Hi, several of our warehouse customers still stack cartons on pallets by hand at the end of two packing lines, and they can't keep people in that job. I want us to offer an overhead gantry palletizer with two heads that work at the same time and independently. We'd build about 40 a year. Each head must lift 27 kg and run at 2 m/s along the cell, 1.5 m/s across it and 0.6 m/s up and down, at about 3 m/s² in normal work. The cartons stand close together, so only their lids are free.

Each head needs at least 3.2 m of usable travel along the cell while the other waits at its own end, 800 mm across and 1.2 m of lift, and has to reach down to 350 mm above the floor. The machine may take up 6.2 x 2.6 m under a 4.4 m roof, and weigh no more than 1,000 kg. It stands on a concrete floor, runs two shifts and lives in cardboard dust. The site gives us 400 V three-phase, with about 10 kW for the motors, and air at 6 bar. A head must not come down if the power fails, or if any belt, chain or rope that it hangs on breaks, and a power cut must not drop the carton. Cabinet, fence and conveyors are separate jobs.

Aim for a works cost of €45,000 without the cabinet. We are a machining and welding shop. Nothing longer than about 2.2 m fits on our mills, and I can spend a few thousand euros on tooling for a part, not tens of thousands.

# The design

**What the two heads ask for**

I estimate 74 kg for a bridge, 16 kg for its slide and 57.5 kg for a column with gripper. With 27 kg of payload, the long axis moves about 175 kg, the cross axis 100 kg and the lift 84.5 kg. The worst cases are both loaded heads near midspan, a run into the end stops at full speed, and a broken belt on a loaded column.

**Two heads in 6.2 m**

| Choice | Taken | Rejected, and why |
|---|---|---|
| Heads | two bridges on shared rails | One bridge with two columns ties both heads to one place along the cell. Two gantries end to end need about 2 x (3.2 + 1.0) = 8.4 m. |
| Long drive | toothed belts | A 32 mm screw of 40 lead would need 3,000 rpm. Over 5.3 m it may turn about 150. |
| Bridge drive | a servo at each end | A cross shaft between the outer pulleys would have to pass through the inner ones, which share their axis. |
| Lift | one moving column on a screw | A telescope is lower but has more guides, and the roof leaves room for a plain column. |

The bridges stand back to back, one turned half round, so they share nearly all their parts and carry their columns on the outside.

**A frame that borrows stiffness**

The frame is 5,500 x 1,500 x 1,850, of 100 x 4 square steel tube. With both heads close to one side, that side carries about 2.4 kN. As a simple beam of 5.3 m, the tube alone would sag FL³/48EI = 16 mm. So each long module is screwed down on six pads with four M8 each, and tube and module bend as one. I estimate about 2 mm of sag, still to be measured. There are no diagonals, which keeps the sides open for pallets. With the feet taken as pinned, both bridges accelerating together (1,050 N) sway the frame by an estimated 1 to 2 mm, also to be measured.

**Two belts in one long module**

Each module is an extrusion 200 wide and 135 high, with two size 20 ball rails and two AT10 belts, 25 wide, side by side. Each belt is clamped to one carriage and passes the other. The same section in steel would weigh 2.9 times as much, so the mass limit favours aluminium.

The profile is 5,310 long and fits none of our mills. Its rail seats and shoulders are ground in one set-up instead. Each rail is three butted lengths of 1,680, with its joints 60 away from the other rail's.

A thin stainless strip on magnetic tape closes the opening against dust. An acetal deflector lifts it by 10 inside each carriage, and felt wipes it.

**Drives, axis by axis**

| Axis | Needed at 3 m/s² | Available, rated / peak |
|---|---|---|
| Along | 175 x 3 = 525 N, plus rotors | 2 x 550 / 2 x 1,500 N |
| Across | 100 x 3 = 300 N, plus rotor | 410 / 1,500 N |
| Lift | 84.5 x 9.81 = 829 N to hold; about 1,300 N accelerating | 1,070 / 3,200 N |

Along the cell, 2.7 N m x 10 x 0.95 / 0.0462 m gives 555 N per motor. The belt's peak of 1,500 N puts 69 N m on a gearbox that bears 90. Motors and gearboxes lie in line across the module ends, because 2.6 m of width makes right-angle gearboxes unnecessary.

**A screw that must not whirl**

0.6 m/s on a lead of 40 is 900 rpm. The bearings are 2,052 apart, fixed at the top and supported at the bottom. The usual limit, 15.1 x 10⁷ x root / span², asks for a root of at least 25.1 mm. No 25 mm screw has that. A 32 mm screw with a root of 27.5 may turn 986 rpm. Rolled quality is enough here and serves the cost aim.

The loaded column turns the screw with 829 x 0.04 / 2π = 5.3 N m. The motor's brake holds 20 N m through the 2:1 side belt. If that belt breaks, a light sensor trips a second brake of 12 N m on the screw itself.

**Holding a carton by its lid**

The gripper measures 200 x 240 and touches only the lid of any carton at least that large. It has 15 foam cells with 337 cm² in all. At 60 kPa they hold 2,020 N against 265 N of weight. A 1 mm orifice feeds each cell, so an uncovered one leaks little. The ejector sits in the column's foot. Its suction valve opens without power.

**Ends of travel**

The long axis has limit switches 160 before the absorbers. Stopping from 2 m/s in that distance takes 12.5 m/s², or 2.2 kN of the 3.0 kN peak, before the rotors. Their share and the switching time are still to be worked out; the absorbers take whatever speed is left. A light sensor stops both bridges 330 before their absorbers meet. On the cross axis the switch leaves only 20, so a runaway slide ends on its absorber.

**Pieces and processes at 40 a year**

| Pieces | Material | Process | What it asks |
|---|---|---|---|
| Frame tubes, plates, trays | S235 | saw, laser, brake, weld, powder coat | vents, simple joints |
| Module and column profiles | 6063-T6 | extrude, then grind or mill the seats | slots and screw ports in the section |
| End blocks, saddles, tables, carriages | 6061-T6 | mill | few set-ups |
| Pulley shafts, idler axles | C45 | turn, mill | seats in line |
| Belt clamps | S235 | mill, zinc plate | open tooth gaps |
| Deflectors, caps | acetal | mill | slots with round ends |
| Orifice plates, strip clamps | 6061-T6 | laser | flat |

Extrusion dies should fit the tooling budget, but those for the two wide module sections need quotes first; pressure-casting dies don't fit it. One saddle, one table and one belt clamp serve both level axes, which makes 240 of each a year instead of two smaller batches. Rails, screws, belts, pulleys, bearings, gearboxes, servos, brakes and ejectors are bought.

**Lines that move**

Behind the rear beam, two energy chains of radius 100 feed the bridges. Their thickest cable is 9 mm and needs 7.5 x 9 = 68. Smaller chains of radius 53 run inside the bridge and column profiles. All lines end at one socket plate.

**Assembly and service**

1. Weld, coat and anchor the frame.
2. Build each module: rails, saddles, end blocks, belts, tables, strips.
3. Shim the long modules on their pads, set on the bridges, and align the rear module with a bridge as the gauge.
4. Build the columns lying down, hoist them on, and fit grippers and lines.

A belt clamp slides out from under its table, so a belt is changed with the bridge in place. Before the screw brake's lid comes off, the column is lowered onto its buffers.

**Check against the brief**

| Target | Verdict |
|---|---|
| 27 kg a head | drives meet it by calculation, and so does the vacuum with all cells covered; load test to come |
| 2 / 1.5 / 0.6 m/s, 3 m/s² | met by calculation: the motors turn at 4,138, 1,552 and 1,800 rpm, and may turn at 4,500, 3,000 and 3,000; to be tested |
| 3.2 m along | met: 4,210 - 2 x 160 - 330 = 3,560 |
| 800 across | met: 930 between switches |
| 1.2 m lift, down to 350 | met: 1,340, down to 290 |
| 6.2 x 2.6 m, 4.4 m high | met: 5.62 x 2.36 m over feet and motors, 3.97 m with a column raised to its buffer |
| 1,000 kg | estimated at 770 to 860; to be weighed |
| About 10 kW | met: motor ratings add up to 10.1 kW |
| Dust, two shifts | strips, wipers and filter provided; life of rails, screws and belts to be worked out, then tested |
| Head stays up | the screw's brake holds 2.3 times the load by calculation; how far a head drops before it closes is to be tested |
| Carton stays held in a power cut | not met yet: if the compressor stops too, held only while air lasts; to be tested. Before release, each ejector needs its own air receiver behind a non-return valve, and each column a way to be lowered under control without mains power before that air is used up. Still to be worked out: how the brakes are opened and the speed is held without mains power, how long the lowering takes, and from that time and the ejector's air use the size of the receivers. The model still lacks the receivers, their valves and this way of lowering |
| €45,000 | not costed until profiles and bought parts are priced; shared parts, a rolled screw and no casting tools serve it |

Weak spots:
- In work the middles of the two grippers stay at least 1.07 m apart along the cell. We still have to ask the customers whether their lines and pallets allow that.
- A full-speed crash puts 285 J into each long-axis absorber. That is above its 230 J for repeated use and within its 400 J for emergencies. Each then pushes with at least 285 / 0.04 = 7.1 kN, for which frame and anchors must still be calculated.
- If one of a bridge's two drives fails, the other tries to skew the bridge. Before release, the controller must be made to stop both at once, and the load on the runner blocks until then must be known.
- The standard tool flange leaves 1.7 mm of metal beside the gripper stem's screw holes.
- The supplier's nut drawing and root diameter for the 32 x 40 screw must be checked before ordering.

design.py (build123d, millimetres) builds the pieces and their assembly, and ends with product, the parts list, where each made piece names the folder of its shop programs. Its other words: bodies: what moves as one, the first standing still; joins: how the copies of a body hold; joints: a tree, each at 0 in the pose drawn; stops: copies that meet at the end of a range; couples: gears, screws, belts and cables; cables: drawn only; order: each copy with the way it comes from, and how far; show: about six seconds of the product at work; stands: false if it is held, hung or bolted down; mounted: what a wall, door or bench holds; bends: pressed aside as the other moves; carries: the load of its use; yearly: how many are made in a year; spec: the ratings, loads, sizes and flows of such a product; drives: what moves each axis; tools: tool points with their payload; tolerances: datums, sizes and fits that matter, by piece. Part 1 of 4:

FILE: design.py
"""Twin-bridge overhead palletizing gantry: two belt modules, two belt-driven bridges, two screw-driven columns with vacuum grippers."""

import math
from collections import defaultdict
from contextlib import contextmanager

from build123d import *


# Every module is drawn with x along its travel, its drive at +x, its back on z = 0 and its open face up.

POSE = {1: (435, -100, -158), 2: (1555, 5, -112)}
SENSE = {1: -1, 2: 1}  # the left bridge is the right one turned half round

# Frame
FRAME_L, FRAME_W, FRAME_H = 5500, 1500, 1850
TUBE, TUBE_R = 100, 8
TUBE_WALL, VENT_D, VENT_AT = 4, 6.5, 200
SEAM_X = -185  # butt weld of the long beams
LEG_X, LEG_Y = (FRAME_L - TUBE) / 2, (FRAME_W - TUBE) / 2
FOOT, FOOT_T = 140, 10
ANCHOR_PITCH, ANCHOR_D = 116, 11  # M10 floor anchors, their washers clear of the weld; the feet are shimmed level
LEG_L = FRAME_H - FOOT_T
LEFT_BEAM_L, RIGHT_BEAM_L, CROSS_BEAM_L = FRAME_L / 2 - TUBE + SEAM_X, FRAME_L / 2 - TUBE - SEAM_X, FRAME_W - 2 * TUBE
PAD_T, SHIM_T, END_PAD_L = 8, 2, 300
PAD_GAP = PAD_T + SHIM_T
PAD_PITCH, PAD_COUNT, PAD_SCREW_X = 900, 6, 28
GUSSET_T, GUSSET_H, GUSSET_TIP = 6, 90, 25
TRAY_L, TRAY_W, TRAY_H, TRAY_T, TRAY_R, TRAY_START = 1150, 74, 40, 2, 2, 150  # two lengths make the tray for the fixed lines, and two each chain's trough
TRAY_Y, TROUGH_Y, TRAY_Z = 893, 973, 1720
CHAIN_H, CHAIN_W, CHAIN_R, CHAIN_WINDOW = 50, 66, 100, (50, 36)  # an energy chain of this size carries itself over 2.4 m
CHAIN_END_L, CHAIN_HOLES, ANCHOR_AT, ANCHOR_L, ANCHOR_T = 50, (16, 58), 40, 30, 6
SOCKET_PLATE_L, SOCKET_PLATE_W, SOCKET_PLATE_T, SHELL_H = 400, 100, 6, 34
SOCKET_X, SOCKET_Z, SOCKET_PITCH, SOCKET_ROWS = 2490, 1760, 19, (30, 72)
EARTH_AT, EARTH_LUGS = (170, 22), [(181, y) for y in (45, 58, 71, 84)]
LUG_T, LUG_EXIT, X_LUG, Y_LUG_X, Z_LUG, MOTOR_LUG_Z = 1.6, (14, 0, 2.1), (2560, 75, 0), 570, (940, 25), 35  # earthing lugs on bare M4 threads
SOCKET_THREAD = {"Motor socket": 20, "Signal socket": 16, "Air bulkhead": 16}  # metric fine, 1.5 pitch
HEAD_SOCKETS = ["Motor socket", "Signal socket", "Air bulkhead", "Signal socket", "Motor socket", "Signal socket"]
SOCKETS = 2 * HEAD_SOCKETS + 2 * ["Signal socket"] + 4 * ["Motor socket"]
SOCKET_AT = [((k + 1) * SOCKET_PITCH - SOCKET_PLATE_L / 2, SOCKET_ROWS[k % 2]) for k in range(len(SOCKETS))]

# Belt modules
MODULE_H, X_W, Y_W, EDGE = 135, 200, 240, 3
X_L, X_MIDDLE, X_BLOCK_L = 5310, -40, 150
Y_L, Y_BLOCK_L = 1380, 120
X_END, Y_END = 2300, 485  # a carriage's middle when its shock absorber meets the stop; the column clears the frame through the whole stroke
WALL, LIP_T, OPENING = 3.5, 4, 122
FLOOR_Z, RAIL_Z, RAIL_Y, SEAT_DEPTH = 44, 55, 50, 1
TRENCH_W, TRENCH_Z = 68, 50
DATUM_W, DATUM_H, RELIEF, SEAT_STOCK = 5, 3, 1, 0.3  # a long module's rails lie against shoulders; seats and shoulders are extruded with stock and ground in one set-up
PORT_Z = (10, 125)
PORTS = {axis: [(y, z) for y in across for z in PORT_Z] for axis, across in (("X", (-75, 75)), ("Y", (-72, 72, 110)))}  # screw ports, tapped M6
PORT_BOSS, PORT_TAP = 11, 18
SLOT_NECK, SLOT_LIP, SLOT_W, SLOT_DEPTH, SLOT_WALL = 8.4, 4.5, 14, 12.2, 3  # slot 8 of aluminium framing
X_BASE_SLOTS, X_SIDE_SLOT, X_LINES = (18, 58), 28, (56, 112)
PAD_SCREWS, WASHER_D, WASHER_T = [(s * PAD_SCREW_X, y) for s in (-1, 1) for y in X_BASE_SLOTS], 21, 4  # four on each pad make beam and module bend as one
Y_SIDE_SLOTS, Y_CORE = (50, 85), 148
GROOVE, GROOVE_Y, LINE_DEPTH = 6.5, 88, 1.5  # switch grooves
SILL_Y, SILL_Z, CABLE_SLOT = -110, (18, 116), (90, 116)  # the bridge stands on two solid sills, one under each of its upright walls
LOOP_H, LOOP_W, LOOP_R, LOOP_WINDOW, LOOP_PLAY = 14, 30, 53, (10, 27), 0.5  # the small energy chains inside bridge and column leave each line a tenth of its width, the hose a fifth
LOOP_END_L, EAR_W, EAR_T, EAR_Y, EAR_PITCH = 24, 17.5, 4, 13.5, 12  # their end brackets
LOOP_Z, LOOP_FIXED = (123.5 - 2 * LOOP_R, 123.5), -15  # the bridge's chain lies on its side, the moving run on the front sill
ENTRY_AT, ENTRY_D, FEED_X, FEED_Z, FEED_D, FEED_ACCESS_D = (-50, 37), 32, 90, 32, 22, 26  # the lines enter by the rear end block and the empty belt chamber
RISER_X, RISER_Z, BUSH_D, LEAD_X, LEAD_D, OUTLET_X = 665, 34, 14, 58, 6.2, 2630  # cable holes
SLEEVE_L = {"Cable sleeve": (Y_W + WALL) / 2, "Lead sleeve": (Y_CORE + 3 * WALL) / 2}  # they lead past the belt's return run
SWITCH_L, SWITCH_LUG, SWITCH_SET, REED_X, REED_REACH = 35, 3, 10, 22, 20  # a slot sets each limit switch; its reed opens with the magnet so near
TRIP = {"X": 160, "Y": 20, "Z": 30}  # it opens so far before absorber or buffer touches, and the drive latches it
STRIP_W, STRIP_T, STRIP_LAP, STRIP_SCREW_Y = 138, 0.15, 28, 57
STRIP_LIFT, STRIP_RAMP, STRIP_R = 10, (92, 140), 60  # inside a carriage the strip rises off the profile
TAPE_Y, TAPE_T = (62, 68), 1.5  # magnetic tape holds it down elsewhere
STRIP_CLAMP_W, STRIP_CLAMP_T = 150, 3

# Ball rails to ISO 12090: rail width, height, waist, screw, counterbore depth; block height, gap, width, length, steel length, hole pitches, thread depth, grease port
RAIL_20 = dict(w=20, h=17.5, waist=14.6, screw=5, sink=8.5, top=30, gap=4.6, block_w=44, block_l=77.5, steel_l=50.5, along=36, across=32, deep=6, port=32)
RAIL_15 = dict(w=15, h=15, waist=11, screw=4, sink=5.3, top=28, gap=4.3, block_w=34, block_l=61.4, steel_l=39.4, along=26, across=26, deep=5, port=25)
RAIL_PITCH, RAIL_END, X_RAIL_L, Y_RAIL_L, Z_RAIL_L = 60, 20, 1680, 1300, 1840
X_RAIL_COUNT, X_RAIL_STAGGER = 3, 60  # a long rail is a matched set of butted lengths, whose joints lie apart from the other rail's
DATUM_Y = RAIL_Y + RAIL_20["w"] / 2
GREASE_D, NIPPLE_TAP = 4.2, 8  # each runner block and ball nut has its own drilling from a nipple outside

# Belt drives: AT10 belt, 290 mm a turn
AT10 = dict(pitch=10, land=0.9, back=1.1, tooth=2.5, tip=5, root=7.3)
AT5 = dict(pitch=5, land=0.6, back=0.9, tooth=1.2, tip=2.5, root=3.6)
BELT_W, BELT_Y, TEETH, AXIS_Z = 25, 35, 29, MODULE_H / 2
PITCH_R = TEETH * AT10["pitch"] / (2 * math.pi)
PULLEY_D, PULLEY_FACE, PULLEY_X = 90.5, 28, {"X": 90, "Y": 60}
BELT_Z = AXIS_Z + PULLEY_D / 2  # the upper run's land
GAP_FLOOR, GAP_DEPTH, GAP_FLANK = 5.1, 2.6, 25  # AT10 tooth gap
PULLEY_BORE, PULLEY_PRESS, COLLAR_D, COLLAR_L, PULLEY_KEY_L, PULLEY_KEY_H = 44, 0.08, 48, 4, 25, 6  # H7/u6 keeps the aluminium pulley tight when warm
B6007, B6004 = (35, 44, 62, 14, 8, 14), (20, 27, 42, 12, 6.35, 9)  # ISO 15: bore, inner ring, outside, width, ball, balls
SEAT_6007, SEAT_6004 = B6007[2], B6004[2] - 0.02  # H7 for the standing outer ring, which slides home by hand; N7 for the turning one
JOURNAL_6007, JOURNAL_6004 = B6007[0] + 0.01, B6004[0] + 0.01  # k6
SEAT_Y, NECK_D, NOSE_D, RELIEF_D, SHOULDER_D, CHAMBER_D = 3, 43, 34, 29, 52, 100
HUB_L, HUB_OUT, END_FLOAT = 42, 32, 0.2
WINDOW_W, WINDOW_H = 34, 120
IDLER_X, IDLER_D, IDLER_RIM, IDLER_W, IDLER_FACE, IDLER_LIP = 55, 85.5, 93, 31, 27, 36
IDLER_DEPTH, AXLE_L, AXLE_SCREW_Y, GUIDE_L, GUIDE_W, GUIDE_DEPTH = 110, 66, 25, 84, 20.2, 72  # an idler moves 9 to slacken its belt and 7 to tighten it
LOCK_X, LOCK_DEPTH, AXLE_FLAT = 60, 45, 6  # a key reaches the axles' set screws past the frame's end
CLIP_GROOVE_D, CLIP_GROOVE_W = 19, 1.3  # DIN 471, 20 x 1.2
BORE_GROOVE_D, BORE_GROOVE_W = 44.5, 1.85  # DIN 472, 42 x 1.75
BLOCK_GRIP, TENSION_X = 40, 110  # from the profile's end to the heads of the blocks' screws and of the tension screws
LIGHTEN_Y, LIGHTEN_Z, LIGHTEN_DEPTH, NOTCH_W, NOTCH_DEPTH, NOTCH_R = (-110, -20), (20, 115), 99, 16, 8, 3.5
END_COVER_T = 4
PEG_L, PEG_PLAY, PEG_AT, PEG_SCREW_X = 15, 0.2, PORTS["Y"][3], Y_BLOCK_L - 9  # a cover's spigot and its peg, in the cable entry and a counterbore
FLANGE, FLANGE_H = 110, 40
SCALLOP_D, SCALLOP_PITCH = 34, 96
SPIGOT_H, FLANGE_GRIP, GEAR_GRIP = 6, 28, 15

# Gearboxes of size 90 and servo motors with IEC 60072 flange FF115
GEAR_D, GEAR_NOSE, GEAR_RING, GEAR_CONE, GEAR_L, ADAPTER = 90, 25, 83, 95, 150, 110
GEAR_PILOT, GEAR_PILOT_H, GEAR_PCD, GEAR_SHAFT, GEAR_SHAFT_L = 68, 5, 80, 22, 46
KEY_W, KEY_OUT, KEY_PLAY = {14: 5, 19: 6, 22: 6, 44: 12}, {14: 2, 19: 2.5, 22: 2.5, 44: 2}, 0.3  # DIN 6885, by the shaft's diameter
RATIO = {"X": 10, "Y": 5}
SECOND_STAGE = {"X": 18, "Y": 0}
MOTOR, MOTOR_FLANGE_T, SHORT_MOTOR_L, LONG_MOTOR_L = 98, 12, 170, 265
MOTOR_PILOT, MOTOR_PILOT_H, MOTOR_SHAFT, MOTOR_SHAFT_L, MOTOR_HOLES = 95, 3, 19, 40, 115 * math.cos(math.radians(45))
MOTOR_CAP_L, MOTOR_FLUTE, MOTOR_FLUTE_PITCH = 55, 3, 40
PLUG_BACK, PLUG_D, PLUG_H, PLUG_AXIS, PLUG_NOSE = 30, 24, 34, 23, 20
POWER_PLUG_Z, POWER_PLUG_NOSE = 155, 85  # the columns' motors have a second, long plug

# Carriages
RUNNER_X, SADDLE_L, SADDLE_W, SADDLE_T, SADDLE_SINK = 85, 250, 144, 18, 7
SADDLE_Z = RAIL_Z + RAIL_20["top"]
NECK_Z = SADDLE_Z + SADDLE_T
CLAMP_L, CLAMP_HEAD_X, CLAMP_HEAD_L, CLAMP_HEAD_W, CLAMP_HEAD_T, CLAMP_PITCH, CLAMP_R = 160, 114, 20, 56, 6, 40, 7  # eight teeth for each end of the belt
TABLE_L, TABLE_W, TABLE_Z, TABLE_TOP = 240, 200, MODULE_H + 1, 160
NECK_L, NECK_W, NECK_SCREWS, NECK_GRIP = 180, 115, [(x, y) for x in (-55, -20, 20, 55) for y in (-11, 11)], 23
NECK_DOWELS = [(x, -11) for x in (-78, 78)]  # they keep the table from turning on the saddle, and let it go on one way round only
BELT_WAY, PASSING_ROOF, STRIP_WAY, WEB_TOP, WEB_STEP, WEB_L = 29, 118, 141, 144, 141, 182
GREASE_X, GREASE_Y, GREASE_Z, GREASE_LEAN = RUNNER_X - RAIL_20["port"], 53.5, 140.5, 10  # the saddle's drillings slant from beside the belt ways to the runner blocks' ports
TABLE_HOLES, TABLE_DOWELS = (160, 166), [(-64, 83), (64, -83)]
DEFLECTOR_L, DEFLECTOR_W, DEFLECTOR_T, DEFLECTOR_R = 172, 80, 16, 8  # it carries the lifted strip from ramp to ramp, well above all screws' heads
DEFLECTOR_X, DEFLECTOR_GRIP = 78, 3  # its two screws
DEFLECTOR_Z = MODULE_H + STRIP_LIFT - 0.1 - DEFLECTOR_T
CAP_L, CAP_H, CAP_SCREW_Y, CAP_SCREW_Z, CAP_GRIP, CAP_STEP = 30, 24, 83, 148, 16, (10, 6)
WIPER_L, WIPER_H, WIPER_T = 150, 18, 6  # oiled felt wipes the cover strip, and lays it back on its magnets with some 30 N
WIPER_X, WIPER_SLOT, WIPER_SLOT_DEPTH = 23, (149, 5), 15  # its slot squeezes it by a sixth, and the strip by an eighth
MAGNET_D, MAGNET_H = 10, 4
BUFFER_D, BUFFER_H, BUFFER_STUD = 30, 30, 20
ABSORBER_D, ABSORBER_Z, ABSORBER_HEAD, BOSS_L, BOSS_W, BOSS_Z = 25, 70.5, 10, 25, 44, 53  # M25 x 1.5 shock absorbers in bosses under the saddle
STROKE, ABSORBER_L, ABSORBER_X = {"X": 40, "Y": 25}, {"X": 135, "Y": 105}, {"X": 145, "Y": 140}
REACH = {axis: ABSORBER_X[axis] + STROKE[axis] + ABSORBER_HEAD for axis in STROKE}
STOP_W, STOP_H, STOP_SCREW, STOP_GRIP = 40, 35, (15, 11), 14  # each stop bears on its end block; its screws only keep it in place
STOP_L = {"End stop": Y_L / 2 - Y_END - REACH["Y"], "Drive end stop": X_L / 2 + X_MIDDLE - X_END - REACH["X"], "Idler end stop": X_L / 2 - X_MIDDLE - X_END - REACH["X"]}
PLATE_L, PLATE_T, PLATE_GRIP, CHANNEL_W, CHANNEL_H = 200, 25, 10, 90, 10
SILL_SCREWS, BLOCK_SCREWS, SILL_GRIP = (-65, -28), (15, 65), 9  # from the middle of a bridge plate, into the sills and the end block
DRIVER_X, DRIVER_SCREWS, DRIVER_W, DRIVER_T, DRIVER_R, DRIVER_Y = 85, (20, 55), 30, 6, 6, (8, 108, 262)
CHAIN_Y = TROUGH_Y - LEG_Y - (X_W - TUBE) / 2
DRIVER_DROP = FRAME_H + PAD_GAP + TABLE_TOP + PLATE_T - (TRAY_Z + TRAY_T + 2 * CHAIN_R + CHAIN_H)
EYE_W, EYE_L, EYE_H = 28, 22, 32  # the approach switch

# Columns
Z_L, Z_W, Z_H, Z_EDGE, Z_BLOCK_L, Z_LINES = 2000, 175, 120, 4, 50, (14, 38, 98)
Z_RAIL_Y, Z_RAIL_Z, Z_RAIL_X, LEDGE_Z, TROUGH, Z_OPENING = 63, 42, 70, (6, 35), (-72, 52), 148
Z_FLOOR, SHELF_EDGE, SHELF_T = 3, 22, 3  # a shelf keeps the hanging energy chain from the screw and the carriage
HANG_Y, HANG_FIXED, HANG_MOVING = (43.5 - 2 * LOOP_R, 43.5), -150, -222
ARM_X, ARM_W, ARM_H, ARM_SCREWS = (-234, -112), 10, 12, (-140, -120)  # the arm that holds its moving end
Z_PORTS = [(s * y, z) for s in (-1, 1) for y, z in ((78, 10), (80, 109))]
COVER_W, COVER_T, COVER_PORTS = 94, 4, [(-41, 112.5), (41, 112.5)]
COVER_RIB_Y, COVER_RIB_Z, COVER_WAY = (37, 42), 97, (102, 4)  # ribs stiffen the cover; it may bow 5 in or out and still pass carriage, ball nut and slide plate
SEAL_Z, SEAL_T, SEAL_ROOT, SEAL_GAP, SEAL_PARTED = 119.5, 1, 6, 0.5, (-80, 325)
DUCT_Y, DUCT_H, DUCT_WALL, DUCT_SCREW_Y, DUCT_SCREWS = (38, 83), 28, 2, 64, (-900, -300, 300, 900)
DUCT_LEAD_X, DUCT_BUSH_D, DUCT_HOLE_D, DUCT_ACCESS_D = -975, 8, 4.9, 9
SWITCH_Y = DUCT_Y[0] + DUCT_WALL + GROOVE / 2
Z_CARRIAGE_L, Z_RUNNER_X, BODY_W, BODY_Z, WING_W, WING_T, RIB_L, RIB_W, RIB_TOP = 300, 115, 84, 46, 162, 21, 296, 16, 122
Z_GREASE_X, Z_NIPPLES, NUT_GREASE, GREASE_GROOVE = Z_RUNNER_X - RAIL_15["port"], (-50, 70), (115, 80), (5, 2)  # the nipples stand in the slide plate's edges
WING_Z = Z_RAIL_Z + RAIL_15["top"]
NUT_WALL, HUMP_W, WELL_W, WELL_Z, RIB_SCREW_X, Z_BUFFER_Z, POST_AT, POST_L = 55, 64, 52, 50, 137, 82, (-100, 36), 35
RIB_DOWELS = [(-35, -Z_RAIL_Y), (40, Z_RAIL_Y)]
Z_UP, Z_DOWN = 680, Z_L / 2 - Z_CARRIAGE_L / 2 - BUFFER_H  # travel from buffer to buffer; the controller keeps two leads off each
Z_STOP_L, Z_STOP_W, Z_STOP_H, Z_STOP_PITCH, Z_STOP_GRIP = 90, 18, 55, 35, 48  # its screws end flush with the ledge, over the energy chain
SCREW_Z, SCREW_D, LEAD, JOURNAL_D, DRIVE_END_D = 76, 32, 40, 20, 14
ABUTMENT_D, ABUTMENT_L = 25, 6  # the screw's lower shoulder touches only the inner ring
NUT_D, NUT_L, NUT_FLANGE, NUT_FLANGE_T, NUT_FLATS, NUT_PCD = 50, 78, 80, 12, 62, 65  # flanged nut to DIN 69051-5, form B
NUT_HOLES = [(NUT_PCD / 2 * math.cos(math.radians(a)), NUT_PCD / 2 * math.sin(math.radians(a))) for a in (0, 45, 135, 180, 225, 315)]
HUMP_Z = (SCREW_Z - NUT_FLATS / 2, SCREW_Z + NUT_FLATS / 2)  # the carriage's wall is as high as the nut's flange
THRUST_D, THRUST_W, THRUST_PCD, THRUST_X, THRUST_WAY, LOCK_NUT_H, JOURNAL_L = 68, 28, 53, 25, 38, 10, 42
TURN_Y, TURN_Z, TURN_DEPTH = 74, (16, 38), 38  # cable way in the head block
THRUST_NIPPLE = (36, Z_W / 2, SCREW_Z)
CASE_Y, CASE_W, CASE_H, CASE_R, LID_T = (-295, 65), 120, 75, 6, 5
CASE_WALL, CASE_FLOOR, CASE_HOLES, MOTOR_WAY, TENSION, NUT_PLATE_T = 8, 10, (44, 98), 60, 5, 8
LID_SCREWS = [(s * (CASE_W - CASE_WALL) / 2, y) for s in (-1, 1) for y in (-270, -115, 40)]
LID_DOWELS, GLAND_AT, GLAND_D = [(-53, 58), (53, 58)], (-44, -120), 12
BRAKE_D, BRAKE_H, BRAKE_HUB_L, BRAKE_DISC = 94, 19, 14, (2, 5)  # a second brake, on the screw itself, holds the column if the side belt fails
BRAKE_HOLES = [(42.5 * math.cos(math.radians(a)), 42.5 * math.sin(math.radians(a))) for a in (90, 210, 330)]
SMALL_TEETH, LARGE_TEETH, SIDE_BELT_TEETH, CENTRES = 28, 56, 134, 228.9  # AT5
SIDE_HUB, SIDE_HUB_D, SIDE_RIM, SIDE_FACE = 8, 38, 1.5, 27
SIDE_PULLEY_L = SIDE_HUB + 2 * SIDE_RIM + SIDE_FACE
MONITOR_AT, MONITOR_D, MONITOR_L, MONITOR_TOP = (33, -120), 8, 30, 14.5  # an M8 x 1 light sensor looks at the side belt's edge from 5 away
SLIDE_X, SLIDE_W, SLIDE_T = (-195, 175), 184, 20
SLIDE_DROP = 10  # the column's carriage lies so far below the bridge's middle, and the raised gripper stays under the beams
SLIDE_STEP, SLIDE_R = (-102, -87), 12  # below the bridge the plate is no wider than the column, so that the buffers have their stroke
CONDUIT_X, CONDUIT_Y, CONDUIT_D, CONDUIT_WALL, CONDUIT_R, CONDUIT_RISE, CONDUIT_RUN = -178, 62, 20, 1, 40, 80, 103
CONDUIT_BORE = 16.8  # in its end bushes
TAB_REACH, TAB_W, TAB_T = 80, 22, 2  # the tab that holds the moving end of the bridge's chain
TAB_HOLES = [(TAB_REACH + s * EAR_PITCH / 2, LOOP_Z[1] - EAR_Y - sum(CABLE_SLOT) / 2) for s in (-1, 1)]

# Foot block and gripper
BAY_DEPTH, BAY_Y, BAY_Z = 25, (26, 75), (16, 46, 103)  # bays for board and ejector, and a cable way between them
FLOAT_DEPTH, AIR_D, AIR_DEPTH, EJECTOR_AT, EJECTOR_EARS, EJECTOR_WAYS = 31, 8.5, 38, (50, 67), 36, 14
EJECTOR_W, EJECTOR_H, EJECTOR_PORT = 26, 66, 16
FILTER_THREAD, FILTER_CAP, FILTER_BORE, FILTER_DEPTH, SILENCER_D = 16, 10, 14.5, 47, 10
BOARD_L, BOARD_W, BOARD_T, BOARD_HOLES, BOARD_AT, STANDOFF_H = 62, 42, 1.6, (53, 33), (-50.5, 68), 6
STEM_D, STEM_L = 50, 52
STEM_PCD, PILOT_D, PILOT_DEPTH, PILOT_GAP, PIN_OUT = 40, 25, (3, 6), 0.2, 5  # tool flange ISO 9409-1-40-4-M6 on the foot block, repeated on the gripper plate
STEM_HOLES, STEM_PIN, STEM_GRIP = STEM_PCD * math.cos(math.radians(45)), (0, -STEM_PCD / 2), 7
RING_BORE, RING_CORD, RING_GROOVE_W, RING_GROOVE_DEPTH = 14, 2, 2.8, 1.35
GRIPPER_L, GRIPPER_W, GRIPPER_T, GRIPPER_R = 200, 240, 10, 6
CELL_PITCH, CELLS, CELL = (63, 46), (3, 5), (57, 40)  # 337 cm2: 2,020 N at 60 kPa, twice what a stop at peak force asks
ORIFICE_D, DUCT_W, DUCT_DEPTH = 1, 10, 4  # an uncovered cell loses only 7 l/min
SOLE_T, FOAM_T = 1, 12  # the foam follows a carton's uneven lid
SOLE_SCREWS = [(x, y) for x in (-82, 82) for y in (-92, 0, 92)] + [(0, -104), (0, 104)]  # inside the cells
CARTON = (550, 300, 230)

# Metric screws: pitch, clearance hole, counterbore, ISO 4762 head, hexagon key
PITCH = {3: 0.5, 4: 0.7, 5: 0.8, 6: 1, 8: 1.25, 10: 1.5}
TAP_DRILL = {3: 2.5, 4: 3.3, 5: 4.2, 6: 5, 8: 6.8, 10: 8.5}
CLEAR = {3: 3.4, 4: 4.5, 5: 5.5, 6: 6.6, 8: 9}
SINK = {4: 8, 5: 10, 6: 11, 8: 15}
HEAD = {3: 5.5, 4: 7, 5: 8.5, 6: 10, 8: 13}
HEXAGON = {3: 2.5, 4: 3, 5: 4, 6: 5, 8: 6}
BUTTON_HEAD = {4: ([(7.6, 0), (7.6, 0.4), (6.2, 1.4), (3.2, 2.2)], 2.5, 1.3), 8: ([(14, 0), (14, 0.7), (12.7, 1.8), (5.6, 4.4)], 5, 2.6)}  # ISO 7380: outline, key, socket's depth
LEAD_IN = 0.5
DOWEL_D, DOWEL_L, DOWEL_TIGHT, DOWEL_SLIP, DOWEL_DRILL = 6, 20, 5.98, 6.03, 5.8  # ISO 2338, in reamed holes

CUT = Mode.SUBTRACT
LOW = (Align.CENTER, Align.CENTER, Align.MIN)
PX, NX, PY, NY, PZ, NZ = (1, 0, 0), (-1, 0, 0), (0, 1, 0), (0, -1, 0), (0, 0, 1), (0, 0, -1)


# ---------------------------------------------------------------- features


def about(size, middle=0):
    return middle - size / 2, middle + size / 2


def corners(along, across):
    return [(a, b) for a in about(along) for b in about(across)]


def row(length, pitch):
    count = int(length // pitch) + 1
    return [(k - (count - 1) / 2) * pitch for k in range(count)]


def facing(way, points):
    """Places whose z points that way."""
    return [Plane(point, x_dir=PY if way[0] else PX, z_dir=way).location for point in points]


def on(way, *points):
    return Locations(*facing(way, points))


def span(u, v, radius=0, mode=Mode.ADD):
    """A rectangle of the open sketch, between two pairs of coordinates."""
    width, height = abs(u[1] - u[0]), abs(v[1] - v[0])
    with Locations((sum(u) / 2, sum(v) / 2)):
        if radius:
            RectangleRounded(width, height, radius, mode=mode)
        else:
            Rectangle(width, height, mode=mode)


def slab(x, y, z, mode=Mode.ADD):
    """A box of the open part, between three pairs of coordinates."""
    with Locations((sum(x) / 2, sum(y) / 2, sum(z) / 2)):
        Box(abs(x[1] - x[0]), abs(y[1] - y[0]), abs(z[1] - z[0]), mode=mode)


def bevelled(width, height, edge):
    """A module's outline in the open sketch."""
    half = [(width / 2 - edge, 0), (width / 2, edge), (width / 2, height - edge), (width / 2 - edge, height)]
    Polygon(*half, *[(-u, v) for u, v in half[::-1]], align=None)


class Turned(BasePartObject):
    """An outline of (diameter, z), revolved about z."""

    def __init__(self, *outline, mode=Mode.ADD):
        face = Face(Wire.make_polygon([(d / 2, 0, z) for d, z in outline]))
        super().__init__(Solid.revolve(face, 360, Axis.Z), mode=mode)


class Bore(Turned):
    """A hole along -z in steps of (diameter, depth), with a lead-in chamfer and a drill's point if wanted."""

    def __init__(self, *steps, lead=0, point=False):
        outline, top = [(0, 0)] + [(steps[0][0] + 2 * lead, 0)] * bool(lead), lead
        for d, depth in steps:
            outline += [(d, -top), (d, -depth)]
            top = depth
        super().__init__(*outline, (0, -top - point * d / 2 * math.tan(math.radians(20))), mode=CUT)


def tapped(size, depth):
    Bore((size, depth), (TAP_DRILL[size], depth + math.ceil(3 * PITCH[size])), point=True)


def reamed(d, depth):
    Bore((d, depth), (DOWEL_DRILL, depth + 2), lead=0.3, point=True)


def sunk(size, thickness, grip):
    """A counterbored hole that leaves the grip under the screw's head."""
    Bore((SINK[size], thickness - grip), (CLEAR[size], thickness))


def nipple_hole(depth):
    Bore((6, NIPPLE_TAP), (TAP_DRILL[6], NIPPLE_TAP + 3), (GREASE_D, depth), point=True)


def ring(bore, outside, z):
    Turned((bore, z[0]), (outside, z[0]), (outside, z[1]), (bore, z[1]))


def key(d, z):
    slab((0, d / 2 + KEY_OUT[d]), about(KEY_W[d]), z)


def keyway(d, z):
    slab((0, d / 2 + KEY_OUT[d] + KEY_PLAY), about(KEY_W[d]), z, CUT)


# ---------------------------------------------------------------- frame


def frame_tube(length):
    with BuildPart() as tube:
        with BuildSketch(Plane.YZ):
            RectangleRounded(TUBE, TUBE, TUBE_R)
            RectangleRounded(TUBE - 2 * TUBE_WALL, TUBE - 2 * TUBE_WALL, TUBE_R - TUBE_WALL, mode=CUT)
        extrude(amount=length)
        with on(PY, (VENT_AT, TUBE / 2, 0)):
            Bore((VENT_D, TUBE_WALL))  # vent for welding
    return tube.part


def make_leg():
    return frame_tube(LEG_L)


def make_left_beam():
    return frame_tube(LEFT_BEAM_L)


def make_right_beam():
    return frame_tube(RIGHT_BEAM_L)


def make_cross_beam():
    return frame_tube(CROSS_BEAM_L)


def make_foot_plate():
    with BuildPart() as plate:
        with BuildSketch():
            RectangleRounded(FOOT, FOOT, TUBE_R)
            with GridLocations(ANCHOR_PITCH, ANCHOR_PITCH, 2, 2):
                Circle(ANCHOR_D / 2, mode=CUT)
        extrude(amount=FOOT_T)
    return plate.part


def make_end_pad():
    with BuildPart() as pad:
        with BuildSketch():
            span(about(TUBE), (-TUBE / 2, END_PAD_L - TUBE / 2), TUBE_R)
        extrude(amount=PAD_T)
    return pad.part


def make_pad():
    with BuildPart() as pad:
        with BuildSketch():
            RectangleRounded(TUBE, X_W, TUBE_R)
            with Locations(*PAD_SCREWS):
                SlotCenterToCenter(4, CLEAR[8], rotation=90, mode=CUT)  # room to align the module
        extrude(amount=PAD_T)
    return pad.part


def make_shim():
    """A pack of leaves from 0.1 up levels the module on each pad; it is drawn as one."""
    with BuildPart() as shim:
        with BuildSketch():
            RectangleRounded(TUBE, X_W, TUBE_R)
            with Locations(*[(x, -X_W / 2) for x in about(2 * PAD_SCREW_X)]):
                SlotCenterToCenter(X_W + 2 * X_BASE_SLOTS[1], CLEAR[8], rotation=90, mode=CUT)
        extrude(amount=SHIM_T)
    return shim.part


def gusset(arm):
    overhang = X_W - TUBE
    with BuildPart() as plate:
        with BuildSketch():
            Polygon((0, 0), (0, -GUSSET_H), (GUSSET_TIP, -GUSSET_H), (overhang, -GUSSET_TIP), (overhang, 0), align=None)
            if arm:
                shelf = TRAY_Z - FRAME_H
                span((0, 2 * GUSSET_TIP), (shelf, 0))
                span((0, arm), (shelf - GUSSET_TIP, shelf))
        extrude(amount=GUSSET_T)
    return plate.part


def make_gusset():
    return gusset(0)


def make_tray_bracket():
    return gusset(TROUGH_Y + TRAY_W / 2 - FRAME_W / 2)


def make_cable_tray():
    with BuildPart() as tray:
        with BuildSketch(Plane.YZ):
            span(about(TRAY_W), (0, 2 * TRAY_H), TRAY_R + TRAY_T)
            span(about(TRAY_W - 2 * TRAY_T), (TRAY_T, 2 * TRAY_H), TRAY_R, CUT)
            span(about(TRAY_W), (TRAY_H, 2 * TRAY_H), mode=CUT)
        extrude(amount=TRAY_L)
        with on(PZ, *[(ANCHOR_AT + x, y, TRAY_T) for x, y in corners(*CHAIN_HOLES)]):
            Bore((CLEAR[5], TRAY_T))
    return tray.part


def make_chain_anchor():
    with BuildPart() as anchor:
        with BuildSketch():
            RectangleRounded(ANCHOR_L, TRAY_W, EDGE)
            with GridLocations(*CHAIN_HOLES, 2, 2):
                Circle(5 / 2, mode=CUT)
        extrude(amount=ANCHOR_T)
    return anchor.part


def make_socket_plate():
    with BuildPart() as plate:
        with BuildSketch():
            span(about(SOCKET_PLATE_L), (0, SOCKET_PLATE_W), EDGE)
            for kind, point in zip(SOCKETS, SOCKET_AT):
                with Locations(point):
                    Circle(SOCKET_THREAD[kind] / 2, mode=CUT)
            with Locations(EARTH_AT):
                Circle(6 / 2, mode=CUT)
            with Locations(*EARTH_LUGS):
                Circle(4 / 2, mode=CUT)
        extrude(amount=SOCKET_PLATE_T)
    return plate.part


# ---------------------------------------------------------------- profiles


def tee_slots(*places):
    """Slots with their walls; a place is (u, v, angle), and at angle 0 the slot opens downward."""
    for u, v, angle in places:
        with Locations(Location((u, v), angle)):
            span(about(SLOT_W + 2 * SLOT_WALL), (0, SLOT_DEPTH + SLOT_WALL), 2)
            span(about(SLOT_NECK), (0, SLOT_DEPTH), mode=CUT)
            span(about(SLOT_W), (SLOT_LIP, SLOT_DEPTH), mode=CUT)


def grooves(*places):
    for u, v, angle in places:
        with Locations(Location((u, v), angle)):
            span(about(GROOVE + 15), (EDGE, GROOVE + SLOT_WALL))
            span(about(GROOVE), (0, GROOVE), mode=CUT)


def screw_ports(ports, height):
    for u, v in ports:
        span(about(PORT_BOSS, u), (1, v + PORT_BOSS / 2) if v < height / 2 else (v - PORT_BOSS / 2, height - 1), 2)
    with Locations(*ports):
        Circle(TAP_DRILL[6] / 2, mode=CUT)


def trench_and_rebates():
    span(about(TRENCH_W), (TRENCH_Z, AXIS_Z), 2, CUT)
    span(about(2 * TAPE_Y[1]), (MODULE_H - TAPE_T, MODULE_H), mode=CUT)


def x_section(stock=0):
    inside, web = X_W / 2 - WALL, X_BASE_SLOTS[1]
    with BuildSketch(Plane.YZ) as section:
        bevelled(X_W, MODULE_H, EDGE)
        span((-inside, inside), (RAIL_Z + SEAT_DEPTH, MODULE_H - LIP_T), 2, CUT)
        span(about(OPENING), (AXIS_Z, MODULE_H), mode=CUT)
        for s in (-1, 1):
            span((s * WALL / 2, s * (web - WALL / 2)), (WALL, FLOOR_Z), 2, CUT)  # a belt's return run
            span((s * (web + WALL / 2), s * inside), (WALL, RAIL_Z - LIP_T), 2, CUT)
            tee_slots(*[(s * y, 0, 0) for y in X_BASE_SLOTS], (s * X_W / 2, X_SIDE_SLOT, s * 90))
            span((s * (web + SLOT_W / 2), s * PORTS["X"][-1][0]), (0, SLOT_DEPTH + SLOT_WALL))
            span((0, s * DATUM_Y), (RAIL_Z + stock, AXIS_Z), mode=CUT)  # a rail's seat
            span(about(2 * RELIEF, s * DATUM_Y), (RAIL_Z - RELIEF, AXIS_Z), mode=CUT)
            span((s * (DATUM_Y - stock), s * (DATUM_Y + DATUM_W)), (RAIL_Z + SEAT_DEPTH, RAIL_Z + DATUM_H))
            grooves((s * GROOVE_Y, MODULE_H, 180))
            with Locations(*[(s * X_W / 2, z) for z in X_LINES]):
                Circle(1, mode=CUT)
        screw_ports(PORTS["X"], MODULE_H)
        trench_and_rebates()
    return section.sketch


def y_section():
    with BuildSketch(Plane.YZ) as section:
        bevelled(Y_W, MODULE_H, EDGE)
        span(about(Y_CORE), (RAIL_Z + SEAT_DEPTH, MODULE_H - LIP_T), 2, CUT)
        span(about(OPENING), (AXIS_Z, MODULE_H), mode=CUT)
        for s, outer in ((-1, SILL_Y), (1, Y_W / 2 - WALL)):
            span((s * WALL / 2, s * Y_CORE / 2), (WALL, FLOOR_Z), 2, CUT)
            span((s * (Y_CORE / 2 + WALL), outer), (WALL, MODULE_H - LIP_T), LOOP_PLAY, CUT)
        tee_slots(*[(Y_W / 2, z, 90) for z in Y_SIDE_SLOTS])
        grooves((GROOVE_Y, MODULE_H, 180), (GROOVE_Y, 0, 0), (-GROOVE_Y, 0, 0))
        span(about(GROOVE, -GROOVE_Y), (MODULE_H - LINE_DEPTH, MODULE_H), mode=CUT)
        span((-Y_W / 2, SILL_Y - WALL), SILL_Z, mode=CUT)
        span((-Y_W / 2, SILL_Y), CABLE_SLOT, mode=CUT)  # the slide's conduit runs here
        Circle(1, mode=CUT)
        screw_ports(PORTS["Y"], MODULE_H)
        for z in ((1, PORT_Z[0] + PORT_BOSS / 2), (PORT_Z[1] - PORT_BOSS / 2, MODULE_H - 1)):
            span((Y_W / 2 - 2 * WALL, Y_W / 2 - EDGE), z)  # joins the upper ports to the wall
        trench_and_rebates()
    return section.sketch


def z_section():
    inside = Z_W / 2 - WALL
    with BuildSketch(Plane.YZ) as section:
        bevelled(Z_W, Z_H, Z_EDGE)
        span((-inside, inside), (Z_RAIL_Z + SEAT_DEPTH, Z_PORTS[-1][1] - PORT_BOSS / 2), 2, CUT)
        span(about(Z_OPENING), (SCREW_Z, Z_H), mode=CUT)
        span(about(2 * TROUGH[1]), (Z_FLOOR, SCREW_Z), LOOP_PLAY, CUT)
        span(TROUGH, (Z_FLOOR, LEDGE_Z[1]), 2, CUT)
        span((TROUGH[0], SHELF_EDGE), (LEDGE_Z[1], LEDGE_Z[1] + SHELF_T), 1)
        span((TROUGH[1] + WALL, inside), LEDGE_Z, 2, CUT)
        span((inside - PORT_BOSS, inside), (LEDGE_Z[0], Z_PORTS[0][1] + PORT_BOSS / 2))
        with Locations(*[(s * Z_W / 2, z) for s in (-1, 1) for z in Z_LINES]):
            Rectangle(2, 4, mode=CUT)
        with Locations(*Z_PORTS):
            Circle(TAP_DRILL[6] / 2, mode=CUT)
    return section.sketch


def cover_section():
    with BuildSketch(Plane.YZ) as section:
        span(about(COVER_W), (Z_H - COVER_T, Z_H), 1)
        for s in (-1, 1):
            span([s * y for y in COVER_RIB_Y], (COVER_RIB_Z, Z_H), 2)
            span((s * (COVER_W / 2 - SEAL_ROOT), s * COVER_W), about(SEAL_T, SEAL_Z), mode=CUT)
        screw_ports(COVER_PORTS, Z_H)
    return section.sketch


def duct_section():
    with BuildSketch(Plane.YZ) as section:
        span(DUCT_Y, (-DUCT_H, 0), DUCT_WALL)
        span((DUCT_Y[0] + DUCT_WALL, DUCT_Y[1] - DUCT_WALL), (DUCT_WALL - DUCT_H, -DUCT_WALL), mode=CUT)
        span(about(DUCT_WALL, SWITCH_Y + (GROOVE + DUCT_WALL) / 2), (-WALL - GROOVE, 0))  # groove for the switches
        span(about(GROOVE, SWITCH_Y), (-WALL, 0))
    return section.sketch


RAIL_L = {"X": X_RAIL_L, "Y": Y_RAIL_L, "Z": Z_RAIL_L}
RAILS = {"X": [(x - X_MIDDLE + s * X_RAIL_STAGGER / 2, s * RAIL_Y, RAIL_Z) for x in row((X_RAIL_COUNT - 1) * X_RAIL_L, X_RAIL_L) for s in (-1, 1)],
         "Y": [(0, s * RAIL_Y, RAIL_Z) for s in (-1, 1)],
         "Z": [(Z_RAIL_X, s * Z_RAIL_Y, Z_RAIL_Z) for s in (-1, 1)]}


def rail_holes(axis, height=0):
    return [(middle + x, y, z + height) for middle, y, z in RAILS[axis] for x in row(RAIL_L[axis] - 2 * RAIL_END, RAIL_PITCH)]


STOP_FACES = {"X": about(2 * (X_END + REACH["X"]), -X_MIDDLE), "Y": about(2 * (Y_END + REACH["Y"]))}
STOP_HOLES = {axis: [(x + s * STOP_SCREW[0], y, TRENCH_Z) for s, x in zip((-1, 1), faces) for y in about(2 * STOP_SCREW[1])] for axis, faces in STOP_FACES.items()}
Z_STOP_AT = (-Z_UP - Z_CARRIAGE_L / 2 - BUFFER_H - Z_STOP_L / 2, (Z_STOP_W - RAIL_15["w"]) / 2 - Z_RAIL_Y, Z_RAIL_Z)  # in the rail's seat
Z_STOP_HOLES = [(Z_STOP_AT[0] + x, *Z_STOP_AT[1:]) for x in row(Z_STOP_L, Z_STOP_PITCH)]
SEAT_20 = about(RAIL_20["w"] + 0.2, RAIL_Y)


def rail_seats(length, across, z):
    for s in (-1, 1):
        slab(about(length), [s * y for y in across], (z, z + SEAT_DEPTH), CUT)


def switch_places(axis, ends, sense, y, z):
    """The screws of the two limit switches, from the magnet's end places; sense is the way that their leads point."""
    return [(x + s * (REED_REACH - TRIP[axis]) - sense * REED_X, y, z) for s, x in zip((-1, 1), ends)]


X_SWITCHES = switch_places("X", about(2 * X_END, -X_MIDDLE), 1, GROOVE_Y, MODULE_H - GROOVE)
Y_SWITCHES = switch_places("Y", about(2 * Y_END), 1, GROOVE_Y, MODULE_H - GROOVE)
Z_SWITCHES = switch_places("Z", (POST_AT[0] - Z_UP, POST_AT[0] + Z_DOWN), -1, SWITCH_Y, -WALL)
SILL_HOLES = [(s * (LEG_Y + x), -Y_W / 2, z) for s in (-1, 1) for x in SILL_SCREWS for z in PORT_Z]
Y_LUGS = {s: (s * Y_LUG_X, -Y_W / 2, PORT_Z[0]) for s in (-1, 1)}
Y_EAR_HOLES = [(x, SILL_Y - WALL, LOOP_Z[0] + EAR_Y) for x in about(EAR_PITCH, LOOP_FIXED)]
Z_EAR_HOLES = [(x, HANG_Y[0] + EAR_Y, 0) for x in about(EAR_PITCH, HANG_FIXED)]


def switch_holes(switches):
    with on(PZ, *switches):
        Bore((3, SLOT_WALL))
        with Locations((LEAD_X, 0)):
            Bore((LEAD_D, SLOT_WALL))


def tap_ports(length, ports):
    for way in (PX, NX):
        with on(way, *[(way[0] * length / 2, y, z) for y, z in ports]):
            Bore((6, PORT_TAP))


def make_x_profile():
    with BuildPart() as profile:
        extrude(x_section(), X_L / 2, both=True)
        with on(PZ, *rail_holes("X")):
            Bore((5, RAIL_Z - FLOOR_Z))
        with on(PZ, *STOP_HOLES["X"]):
            Bore((5, TRENCH_Z - FLOOR_Z))
        tap_ports(X_L, PORTS["X"])
        switch_holes(X_SWITCHES)
        with on(NZ, X_LUG):
            Bore((4, PORT_Z[0]))
        with on(PY, (OUTLET_X, X_W / 2, AXIS_Z)):
            Bore((BUSH_D, WALL))
    return profile.part

def make_y_profile():
    with BuildPart() as profile:
        extrude(y_section(), Y_L / 2, both=True)
        rail_seats(Y_L, SEAT_20, RAIL_Z)
        with on(PZ, *rail_holes("Y")):
            Bore((5, RAIL_Z - FLOOR_Z))
        with on(PZ, *STOP_HOLES["Y"]):
            Bore((5, TRENCH_Z - FLOOR_Z))
        tap_ports(Y_L, PORTS["Y"])
        for size, points in ((8, SILL_HOLES), (4, Y_LUGS.values())):
            with on(NY, *points):
                Bore((size, Y_W / 2 + SILL_Y))
        with on(NY, *Y_EAR_HOLES):
            Bore((CLEAR[3], WALL))
        with on(NY, (FEED_X, SILL_Y - WALL, FEED_Z)):
            Bore((FEED_ACCESS_D, WALL), (FEED_D, 2 * WALL - SILL_Y - Y_CORE / 2))
        with on(NY, (FEED_X, -WALL / 2, RISER_Z)):
            Bore((BUSH_D, SLEEVE_L["Lead sleeve"]))
        with on(PY, (RISER_X, Y_W / 2, RISER_Z)):
            Bore((BUSH_D, SLEEVE_L["Cable sleeve"]))
        switch_holes(Y_SWITCHES)
    return profile.part


def make_z_profile():
    with BuildPart() as profile:
        extrude(z_section(), Z_L / 2, both=True)
        rail_seats(Z_L, (0, Z_RAIL_Y + RAIL_15["w"] / 2 + 0.1), Z_RAIL_Z)
        with on(PZ, *rail_holes("Z")):
            Bore((4, Z_RAIL_Z - LEDGE_Z[1]))
        with on(PZ, *Z_STOP_HOLES):
            Bore((6, Z_STOP_AT[2] - LEDGE_Z[1]))
        with on(NZ, *[(x, DUCT_SCREW_Y, 0) for x in DUCT_SCREWS]):
            Bore((4, LEDGE_Z[0]))
        with on(NZ, (DUCT_LEAD_X, DUCT_SCREW_Y, 0)):
            Bore((DUCT_BUSH_D, LEDGE_Z[0]))
        with on(NZ, *Z_EAR_HOLES):
            Bore((CLEAR[3], Z_FLOOR))
        with on(NY, (Z_LUG[0], -Z_W / 2, Z_LUG[1])):
            tapped(4, 8)
        tap_ports(Z_L, Z_PORTS)
    return profile.part


def make_z_cover():
    with BuildPart() as cover:
        extrude(cover_section(), Z_L / 2, both=True)
        tap_ports(Z_L, COVER_PORTS)
    return cover.part


def make_switch_duct():
    with BuildPart() as duct:
        extrude(duct_section(), Z_L / 2, both=True)
        with on(NZ, *[(x, DUCT_SCREW_Y, -DUCT_H) for x in DUCT_SCREWS]):
            Bore((DUCT_ACCESS_D, DUCT_WALL), (DUCT_HOLE_D, DUCT_H))
        with on(PZ, (DUCT_LEAD_X, DUCT_SCREW_Y, 0)):
            Bore((BUSH_D, DUCT_WALL))
        with on(NZ, *[(x, y, -DUCT_H) for x, y, _ in Z_SWITCHES]):
            Bore((LEAD_D, DUCT_WALL), (3, DUCT_H))
    return duct.part


# ---------------------------------------------------------------- end blocks and their wheels


def end_block(axis, belts, depth):
    """What all four end blocks share. The face on the profile is x = 0."""
    length, width = {"X": (X_BLOCK_L, X_W), "Y": (Y_BLOCK_L, Y_W)}[axis]
    with BuildPart() as block:
        with BuildSketch(Plane.YZ):
            bevelled(width, MODULE_H, EDGE)
        extrude(amount=length)
        with BuildSketch(Plane.YZ):
            with Locations(*[(y, AXIS_Z) for y in belts]):
                SlotOverall(WINDOW_H, WINDOW_W, rotation=90)
        extrude(amount=depth, mode=CUT)
        up = belts[-1] // BELT_Y
        if axis == "Y":
            with BuildSketch(Plane.YZ):
                span([up * y for y in LIGHTEN_Y], LIGHTEN_Z, WINDOW_W / 2)  # saves moving mass
            extrude(amount=LIGHTEN_DEPTH, mode=CUT)
            with on(PX, (length, up * ENTRY_AT[0], ENTRY_AT[1])):
                Bore((ENTRY_D, length - LIGHTEN_DEPTH))
            with on(NZ, (PEG_SCREW_X, up * ENTRY_AT[0], 0)):
                Bore((6, ENTRY_AT[1]))  # a set screw locks the end cover
            with on((0, -up, 0), *[(LEG_Y + x - Y_L / 2, -up * width / 2, z) for x in BLOCK_SCREWS for z in PORT_Z]):
                tapped(8, 13)
        with on(PX, *[(length, up * y, z) for y, z in PORTS[axis]]):
            sunk(6, length, BLOCK_GRIP)
        with on(PZ, *[(STRIP_LAP / 2, s * STRIP_SCREW_Y, MODULE_H) for s in (-1, 1)]):
            tapped(4, 8)
    return block.part


def drive_block(axis, width, sides):
    pulley = PULLEY_X[axis]
    with BuildPart() as block:
        add(end_block(axis, [s * BELT_Y for s in sides], pulley))
        for s in sides:
            seat = width / 2 - SEAT_Y
            with on((0, s, 0), (pulley, s * width / 2, AXIS_Z)):
                Bore((CHAMBER_D, seat - B6007[3]), (SHOULDER_D, width / 2), lead=LEAD_IN)
                with Locations((0, 0, B6007[3] - seat)):
                    Bore((SEAT_6007, B6007[3]), lead=LEAD_IN)
                with GridLocations(MOTOR_HOLES, MOTOR_HOLES, 2, 2):
                    tapped(6, 14)
    return block.part


def idler_block(axis, length, belts):
    with BuildPart() as block:
        add(end_block(axis, belts, IDLER_DEPTH))
        with BuildSketch(Plane.YZ):
            span((min(belts) - GUIDE_L / 2, max(belts) + GUIDE_L / 2), about(GUIDE_W, AXIS_Z), 9)  # the axles slide here
        extrude(amount=GUIDE_DEPTH, mode=CUT)
        with on(PX, *[(length, y + s * AXLE_SCREW_Y, AXIS_Z) for y in belts for s in (-1, 1)]):
            sunk(6, length, TENSION_X)  # tension screws
        with on(NZ, *[(LOCK_X, y + s * AXLE_SCREW_Y, 0) for y in belts for s in (-1, 1)]):
            Bore((CLEAR[6], LOCK_DEPTH), (6, AXIS_Z))  # set screws lock the axles
    return block.part


def make_x_drive_block():
    return drive_block("X", X_W, (-1, 1))


def make_x_idler_block():
    return idler_block("X", X_BLOCK_L, (-BELT_Y, BELT_Y))


def make_y_drive_block():
    return drive_block("Y", Y_W, (1,))


def notches(radius=0):
    """The idler block's two notches, in the open sketch."""
    for s in (-1, 1):
        span(about(NOTCH_W, s * (GROOVE_Y + EDGE)), about(2 * NOTCH_DEPTH), radius)


def make_y_idler_block():
    with BuildPart() as block:
        add(idler_block("Y", Y_BLOCK_L, (-BELT_Y,)))
        with BuildSketch(Plane.YZ):
            notches()
        extrude(amount=Y_BLOCK_L, mode=CUT)
    return block.part


def end_cover(up):
    """Closes a bridge's front end block over its screws and its unused cable entry. The face on the block is x = 0."""
    with BuildPart() as cover:
        with BuildSketch(Plane.YZ):
            bevelled(Y_W, MODULE_H, EDGE)
        extrude(amount=END_COVER_T)
        with BuildSketch(Plane.YZ):
            for (y, z), hole in ((ENTRY_AT, ENTRY_D), (PEG_AT, SINK[6])):
                with Locations((up * y, z)):
                    Circle((hole - PEG_PLAY) / 2)
        extrude(amount=-PEG_L)
        chamfer(cover.edges().group_by(Axis.X)[0], LEAD_IN)
    return cover.part


def make_drive_end_cover():
    return end_cover(1)


def make_idler_end_cover():
    with BuildPart() as cover:
        add(end_cover(-1))
        with BuildSketch(Plane.YZ):
            notches(NOTCH_R)  # the mill leaves their corners round
        extrude(amount=END_COVER_T, mode=CUT)
    return cover.part


def shaft_outline(width):
    """The outside of a pulley's shaft from its inner end; z is the distance from the module's middle."""
    journal, seat, fit = JOURNAL_6007, B6007[3], PULLEY_BORE + PULLEY_PRESS
    (start, collar), shoulder, end = about(PULLEY_FACE, BELT_Y), width / 2 - SPIGOT_H - END_FLOAT, width / 2 + HUB_OUT
    return [(journal - 1, SEAT_Y), (journal, SEAT_Y + LEAD_IN), (journal, SEAT_Y + seat), (NECK_D, SEAT_Y + seat), (fit, start), (fit, collar), (COLLAR_D, collar),
            (COLLAR_D, collar + COLLAR_L), (NECK_D, collar + COLLAR_L), (NECK_D, shoulder), (journal, shoulder), (journal, shoulder + seat + 1), (NOSE_D, shoulder + seat + 2),
            (NOSE_D, end - LEAD_IN), (NOSE_D - 1, end)]


KEY_SEAT = PULLEY_BORE / 2 + KEY_OUT[PULLEY_BORE] - PULLEY_KEY_H


def make_pulley_key():
    with BuildPart() as feather:
        with BuildSketch(Plane.YZ.offset(KEY_SEAT)), Locations((0, BELT_Y)):
            SlotOverall(PULLEY_KEY_L, KEY_W[PULLEY_BORE], rotation=90)
        extrude(amount=PULLEY_KEY_H)
    return feather.part


def pulley_shaft(width):
    end, bore = width / 2 + HUB_OUT, GEAR_SHAFT
    with BuildPart() as shaft:
        Turned(*shaft_outline(width), (bore + 1, end), (bore, end - LEAD_IN), (bore, end - HUB_L), (RELIEF_D, end - HUB_L), (RELIEF_D, SEAT_Y))
        add(make_pulley_key(), mode=CUT)
        keyway(bore, (end - HUB_L, end))
    return shaft.part


def make_x_pulley_shaft():
    return pulley_shaft(X_W)


def make_y_pulley_shaft():
    return pulley_shaft(Y_W)


def tooth_gap(rotation=0):
    """Cuts an AT10 gap into an edge of the open sketch; unturned, it opens toward +x."""
    mouth = GAP_FLOOR / 2 + (GAP_DEPTH + 1) * math.tan(math.radians(GAP_FLANK))
    Polygon((1, -mouth), (1, mouth), (-GAP_DEPTH, GAP_FLOOR / 2), (-GAP_DEPTH, -GAP_FLOOR / 2), rotation=rotation, align=None, mode=CUT)


def make_drive_pulley():
    with BuildPart() as pulley:
        with BuildSketch():
            Circle(PULLEY_D / 2)
            Circle(PULLEY_BORE / 2, mode=CUT)
            with PolarLocations(PULLEY_D / 2, TEETH):
                tooth_gap()
        extrude(amount=PULLEY_FACE / 2, both=True)
        keyway(PULLEY_BORE, about(PULLEY_FACE))
    return pulley.part


def make_bearing_flange():
    with BuildPart() as flange:
        with BuildSketch():
            RectangleRounded(FLANGE, FLANGE, CASE_R)
        extrude(amount=FLANGE_H)
        with BuildSketch(Plane.XY.offset(FLANGE_GRIP)), GridLocations(SCALLOP_PITCH, SCALLOP_PITCH, 2, 2):
            Circle(SCALLOP_D / 2)
        extrude(amount=FLANGE_H, mode=CUT)
        spigot = CHAMBER_D - 0.04
        Turned((0, 0), (0, -SPIGOT_H), (spigot - 1, -SPIGOT_H), (spigot, LEAD_IN - SPIGOT_H), (spigot, 0))
        with on(NZ, (0, 0, -SPIGOT_H)):
            Bore((SEAT_6007, B6007[3]), (SHOULDER_D, SPIGOT_H + FLANGE_H), lead=LEAD_IN)
            with PolarLocations(GEAR_PCD / 2, 4):
                sunk(6, SPIGOT_H + FLANGE_H, GEAR_GRIP)
        with on(PZ, (0, 0, FLANGE_H)):
            Bore((GEAR_PILOT, GEAR_PILOT_H + 1), lead=LEAD_IN)
            with GridLocations(MOTOR_HOLES, MOTOR_HOLES, 2, 2):
                Bore((CLEAR[6], FLANGE_H))
    return flange.part


def make_idler_roller():
    side, face, seat, bore = IDLER_W / 2, IDLER_FACE / 2, B6004[3], SEAT_6004
    with BuildPart() as roller:
        Turned((IDLER_LIP, -side), (IDLER_RIM, -side), (IDLER_RIM, -face), (IDLER_D, -face), (IDLER_D, face), (IDLER_RIM, face), (IDLER_RIM, side),
               (bore + 1, side), (bore, side - LEAD_IN), (bore, seat + BORE_GROOVE_W), (BORE_GROOVE_D, seat + BORE_GROOVE_W), (BORE_GROOVE_D, seat), (bore, seat),
               (bore, -seat), (IDLER_LIP, -seat))
    return roller.part


def make_idler_axle():
    with BuildPart() as axle:
        Cylinder(JOURNAL_6004 / 2, AXLE_L)
        chamfer(axle.edges().filter_by(GeomType.CIRCLE), LEAD_IN)
        for s in (-1, 1):
            near, far = s * B6004[3], s * (B6004[3] + CLIP_GROOVE_W)
            Turned((CLIP_GROOVE_D, near), (B6004[1], near), (B6004[1], far), (CLIP_GROOVE_D, far), mode=CUT)
            slab(about(B6004[1]), (AXLE_FLAT, B6004[0]), (s * WINDOW_W / 2, s * AXLE_L), CUT)  # the set screw bears here wherever the belt is taut
            with on(PX, (JOURNAL_6004 / 2, 0, s * AXLE_SCREW_Y)):
                Bore((6, JOURNAL_6004))
    return axle.part


def make_strip_clamp():
    with BuildPart() as clamp:
        with BuildSketch():
            RectangleRounded(STRIP_LAP, STRIP_CLAMP_W, EDGE)
            with GridLocations(1, 2 * STRIP_SCREW_Y, 1, 2):
                Circle(CLEAR[4] / 2, mode=CUT)
        extrude(amount=STRIP_CLAMP_T)
    return clamp.part


def make_end_stop(length):
    """The struck face is x = 0."""
    with BuildPart() as stop:
        slab((0, length), about(STOP_W), (0, STOP_H))
        with on(PZ, *[(STOP_SCREW[0], y, STOP_H) for y in about(2 * STOP_SCREW[1])]):
            sunk(5, STOP_H, STOP_GRIP)
    return stop.part


# ---------------------------------------------------------------- carriages


def runner_holes(rail, along, across):
    return [(x + u, y + v) for x, y in corners(2 * along, 2 * across) for u, v in corners(rail["along"], rail["across"])]


CLAMP_HOLES = [(CLAMP_HEAD_X, y) for y in about(CLAMP_PITCH, BELT_Y)]
SADDLE_INLETS = {(0, s * math.sin(math.radians(GREASE_LEAN)), math.cos(math.radians(GREASE_LEAN))): [(x, s * GREASE_Y, NECK_Z) for x in about(2 * GREASE_X)] for s in (-1, 1)}


def make_saddle():
    with BuildPart() as saddle:
        slab(about(SADDLE_L), about(SADDLE_W), (SADDLE_Z, NECK_Z))
        for way in (PX, NX):
            slab(about(BOSS_L, way[0] * (SADDLE_L - BOSS_L) / 2), about(BOSS_W), (BOSS_Z, SADDLE_Z))
            with on(way, (way[0] * SADDLE_L / 2, 0, ABSORBER_Z)):
                Bore((ABSORBER_D, BOSS_L))
        with on(PZ, *[(x, y, NECK_Z) for x, y in runner_holes(RAIL_20, RUNNER_X, RAIL_Y)]):
            sunk(5, SADDLE_T, SADDLE_T - SADDLE_SINK)
        with on(PZ, *[(x, y, NECK_Z) for x, y in NECK_SCREWS + CLAMP_HOLES]):
            tapped(8, SADDLE_T)
        with on(PZ, *[(x, y, NECK_Z) for x, y in NECK_DOWELS]):
            reamed(DOWEL_TIGHT, DOWEL_L / 2)
        for way, points in SADDLE_INLETS.items():
            with on(way, *points):
                Hole(CLEAR[3] / 2)
    return saddle.part


def make_belt_clamp():
    """Takes both ends of a belt. With its two screws out, it slides from under the table, and the belt is changed with the bridge in place."""
    with BuildPart() as clamp:
        with BuildSketch(Plane.XZ):
            span(about(CLAMP_L), (NECK_Z, BELT_Z))
            with Locations((0, BELT_Z)), GridLocations(AT10["pitch"], 1, CLAMP_L // AT10["pitch"], 1):
                tooth_gap(90)
        extrude(amount=BELT_W / 2, both=True)
        with BuildSketch(Plane.XY.offset(NECK_Z)) as head:
            span((0, CLAMP_HEAD_X), about(BELT_W))
            span(about(CLAMP_HEAD_L, CLAMP_HEAD_X), about(CLAMP_HEAD_W), EDGE)
            fillet(head.vertices().group_by(Axis.X)[1].sort_by(Axis.Y)[1:3], CLAMP_R)
            with Locations((CLAMP_HEAD_X, 0)), GridLocations(1, CLAMP_PITCH, 1, 2):
                Circle(CLEAR[8] / 2, mode=CUT)
        extrude(amount=CLAMP_HEAD_T)
    return clamp.part


TABLE_NIPPLES = {way: [(x, way[1] * TABLE_W / 2, GREASE_Z) for x in about(2 * GREASE_X)] for way in (PY, NY)}
TABLE_DRILLINGS = TABLE_W / 2 - GREASE_Y + GREASE_D, GREASE_Z - NECK_Z - 1
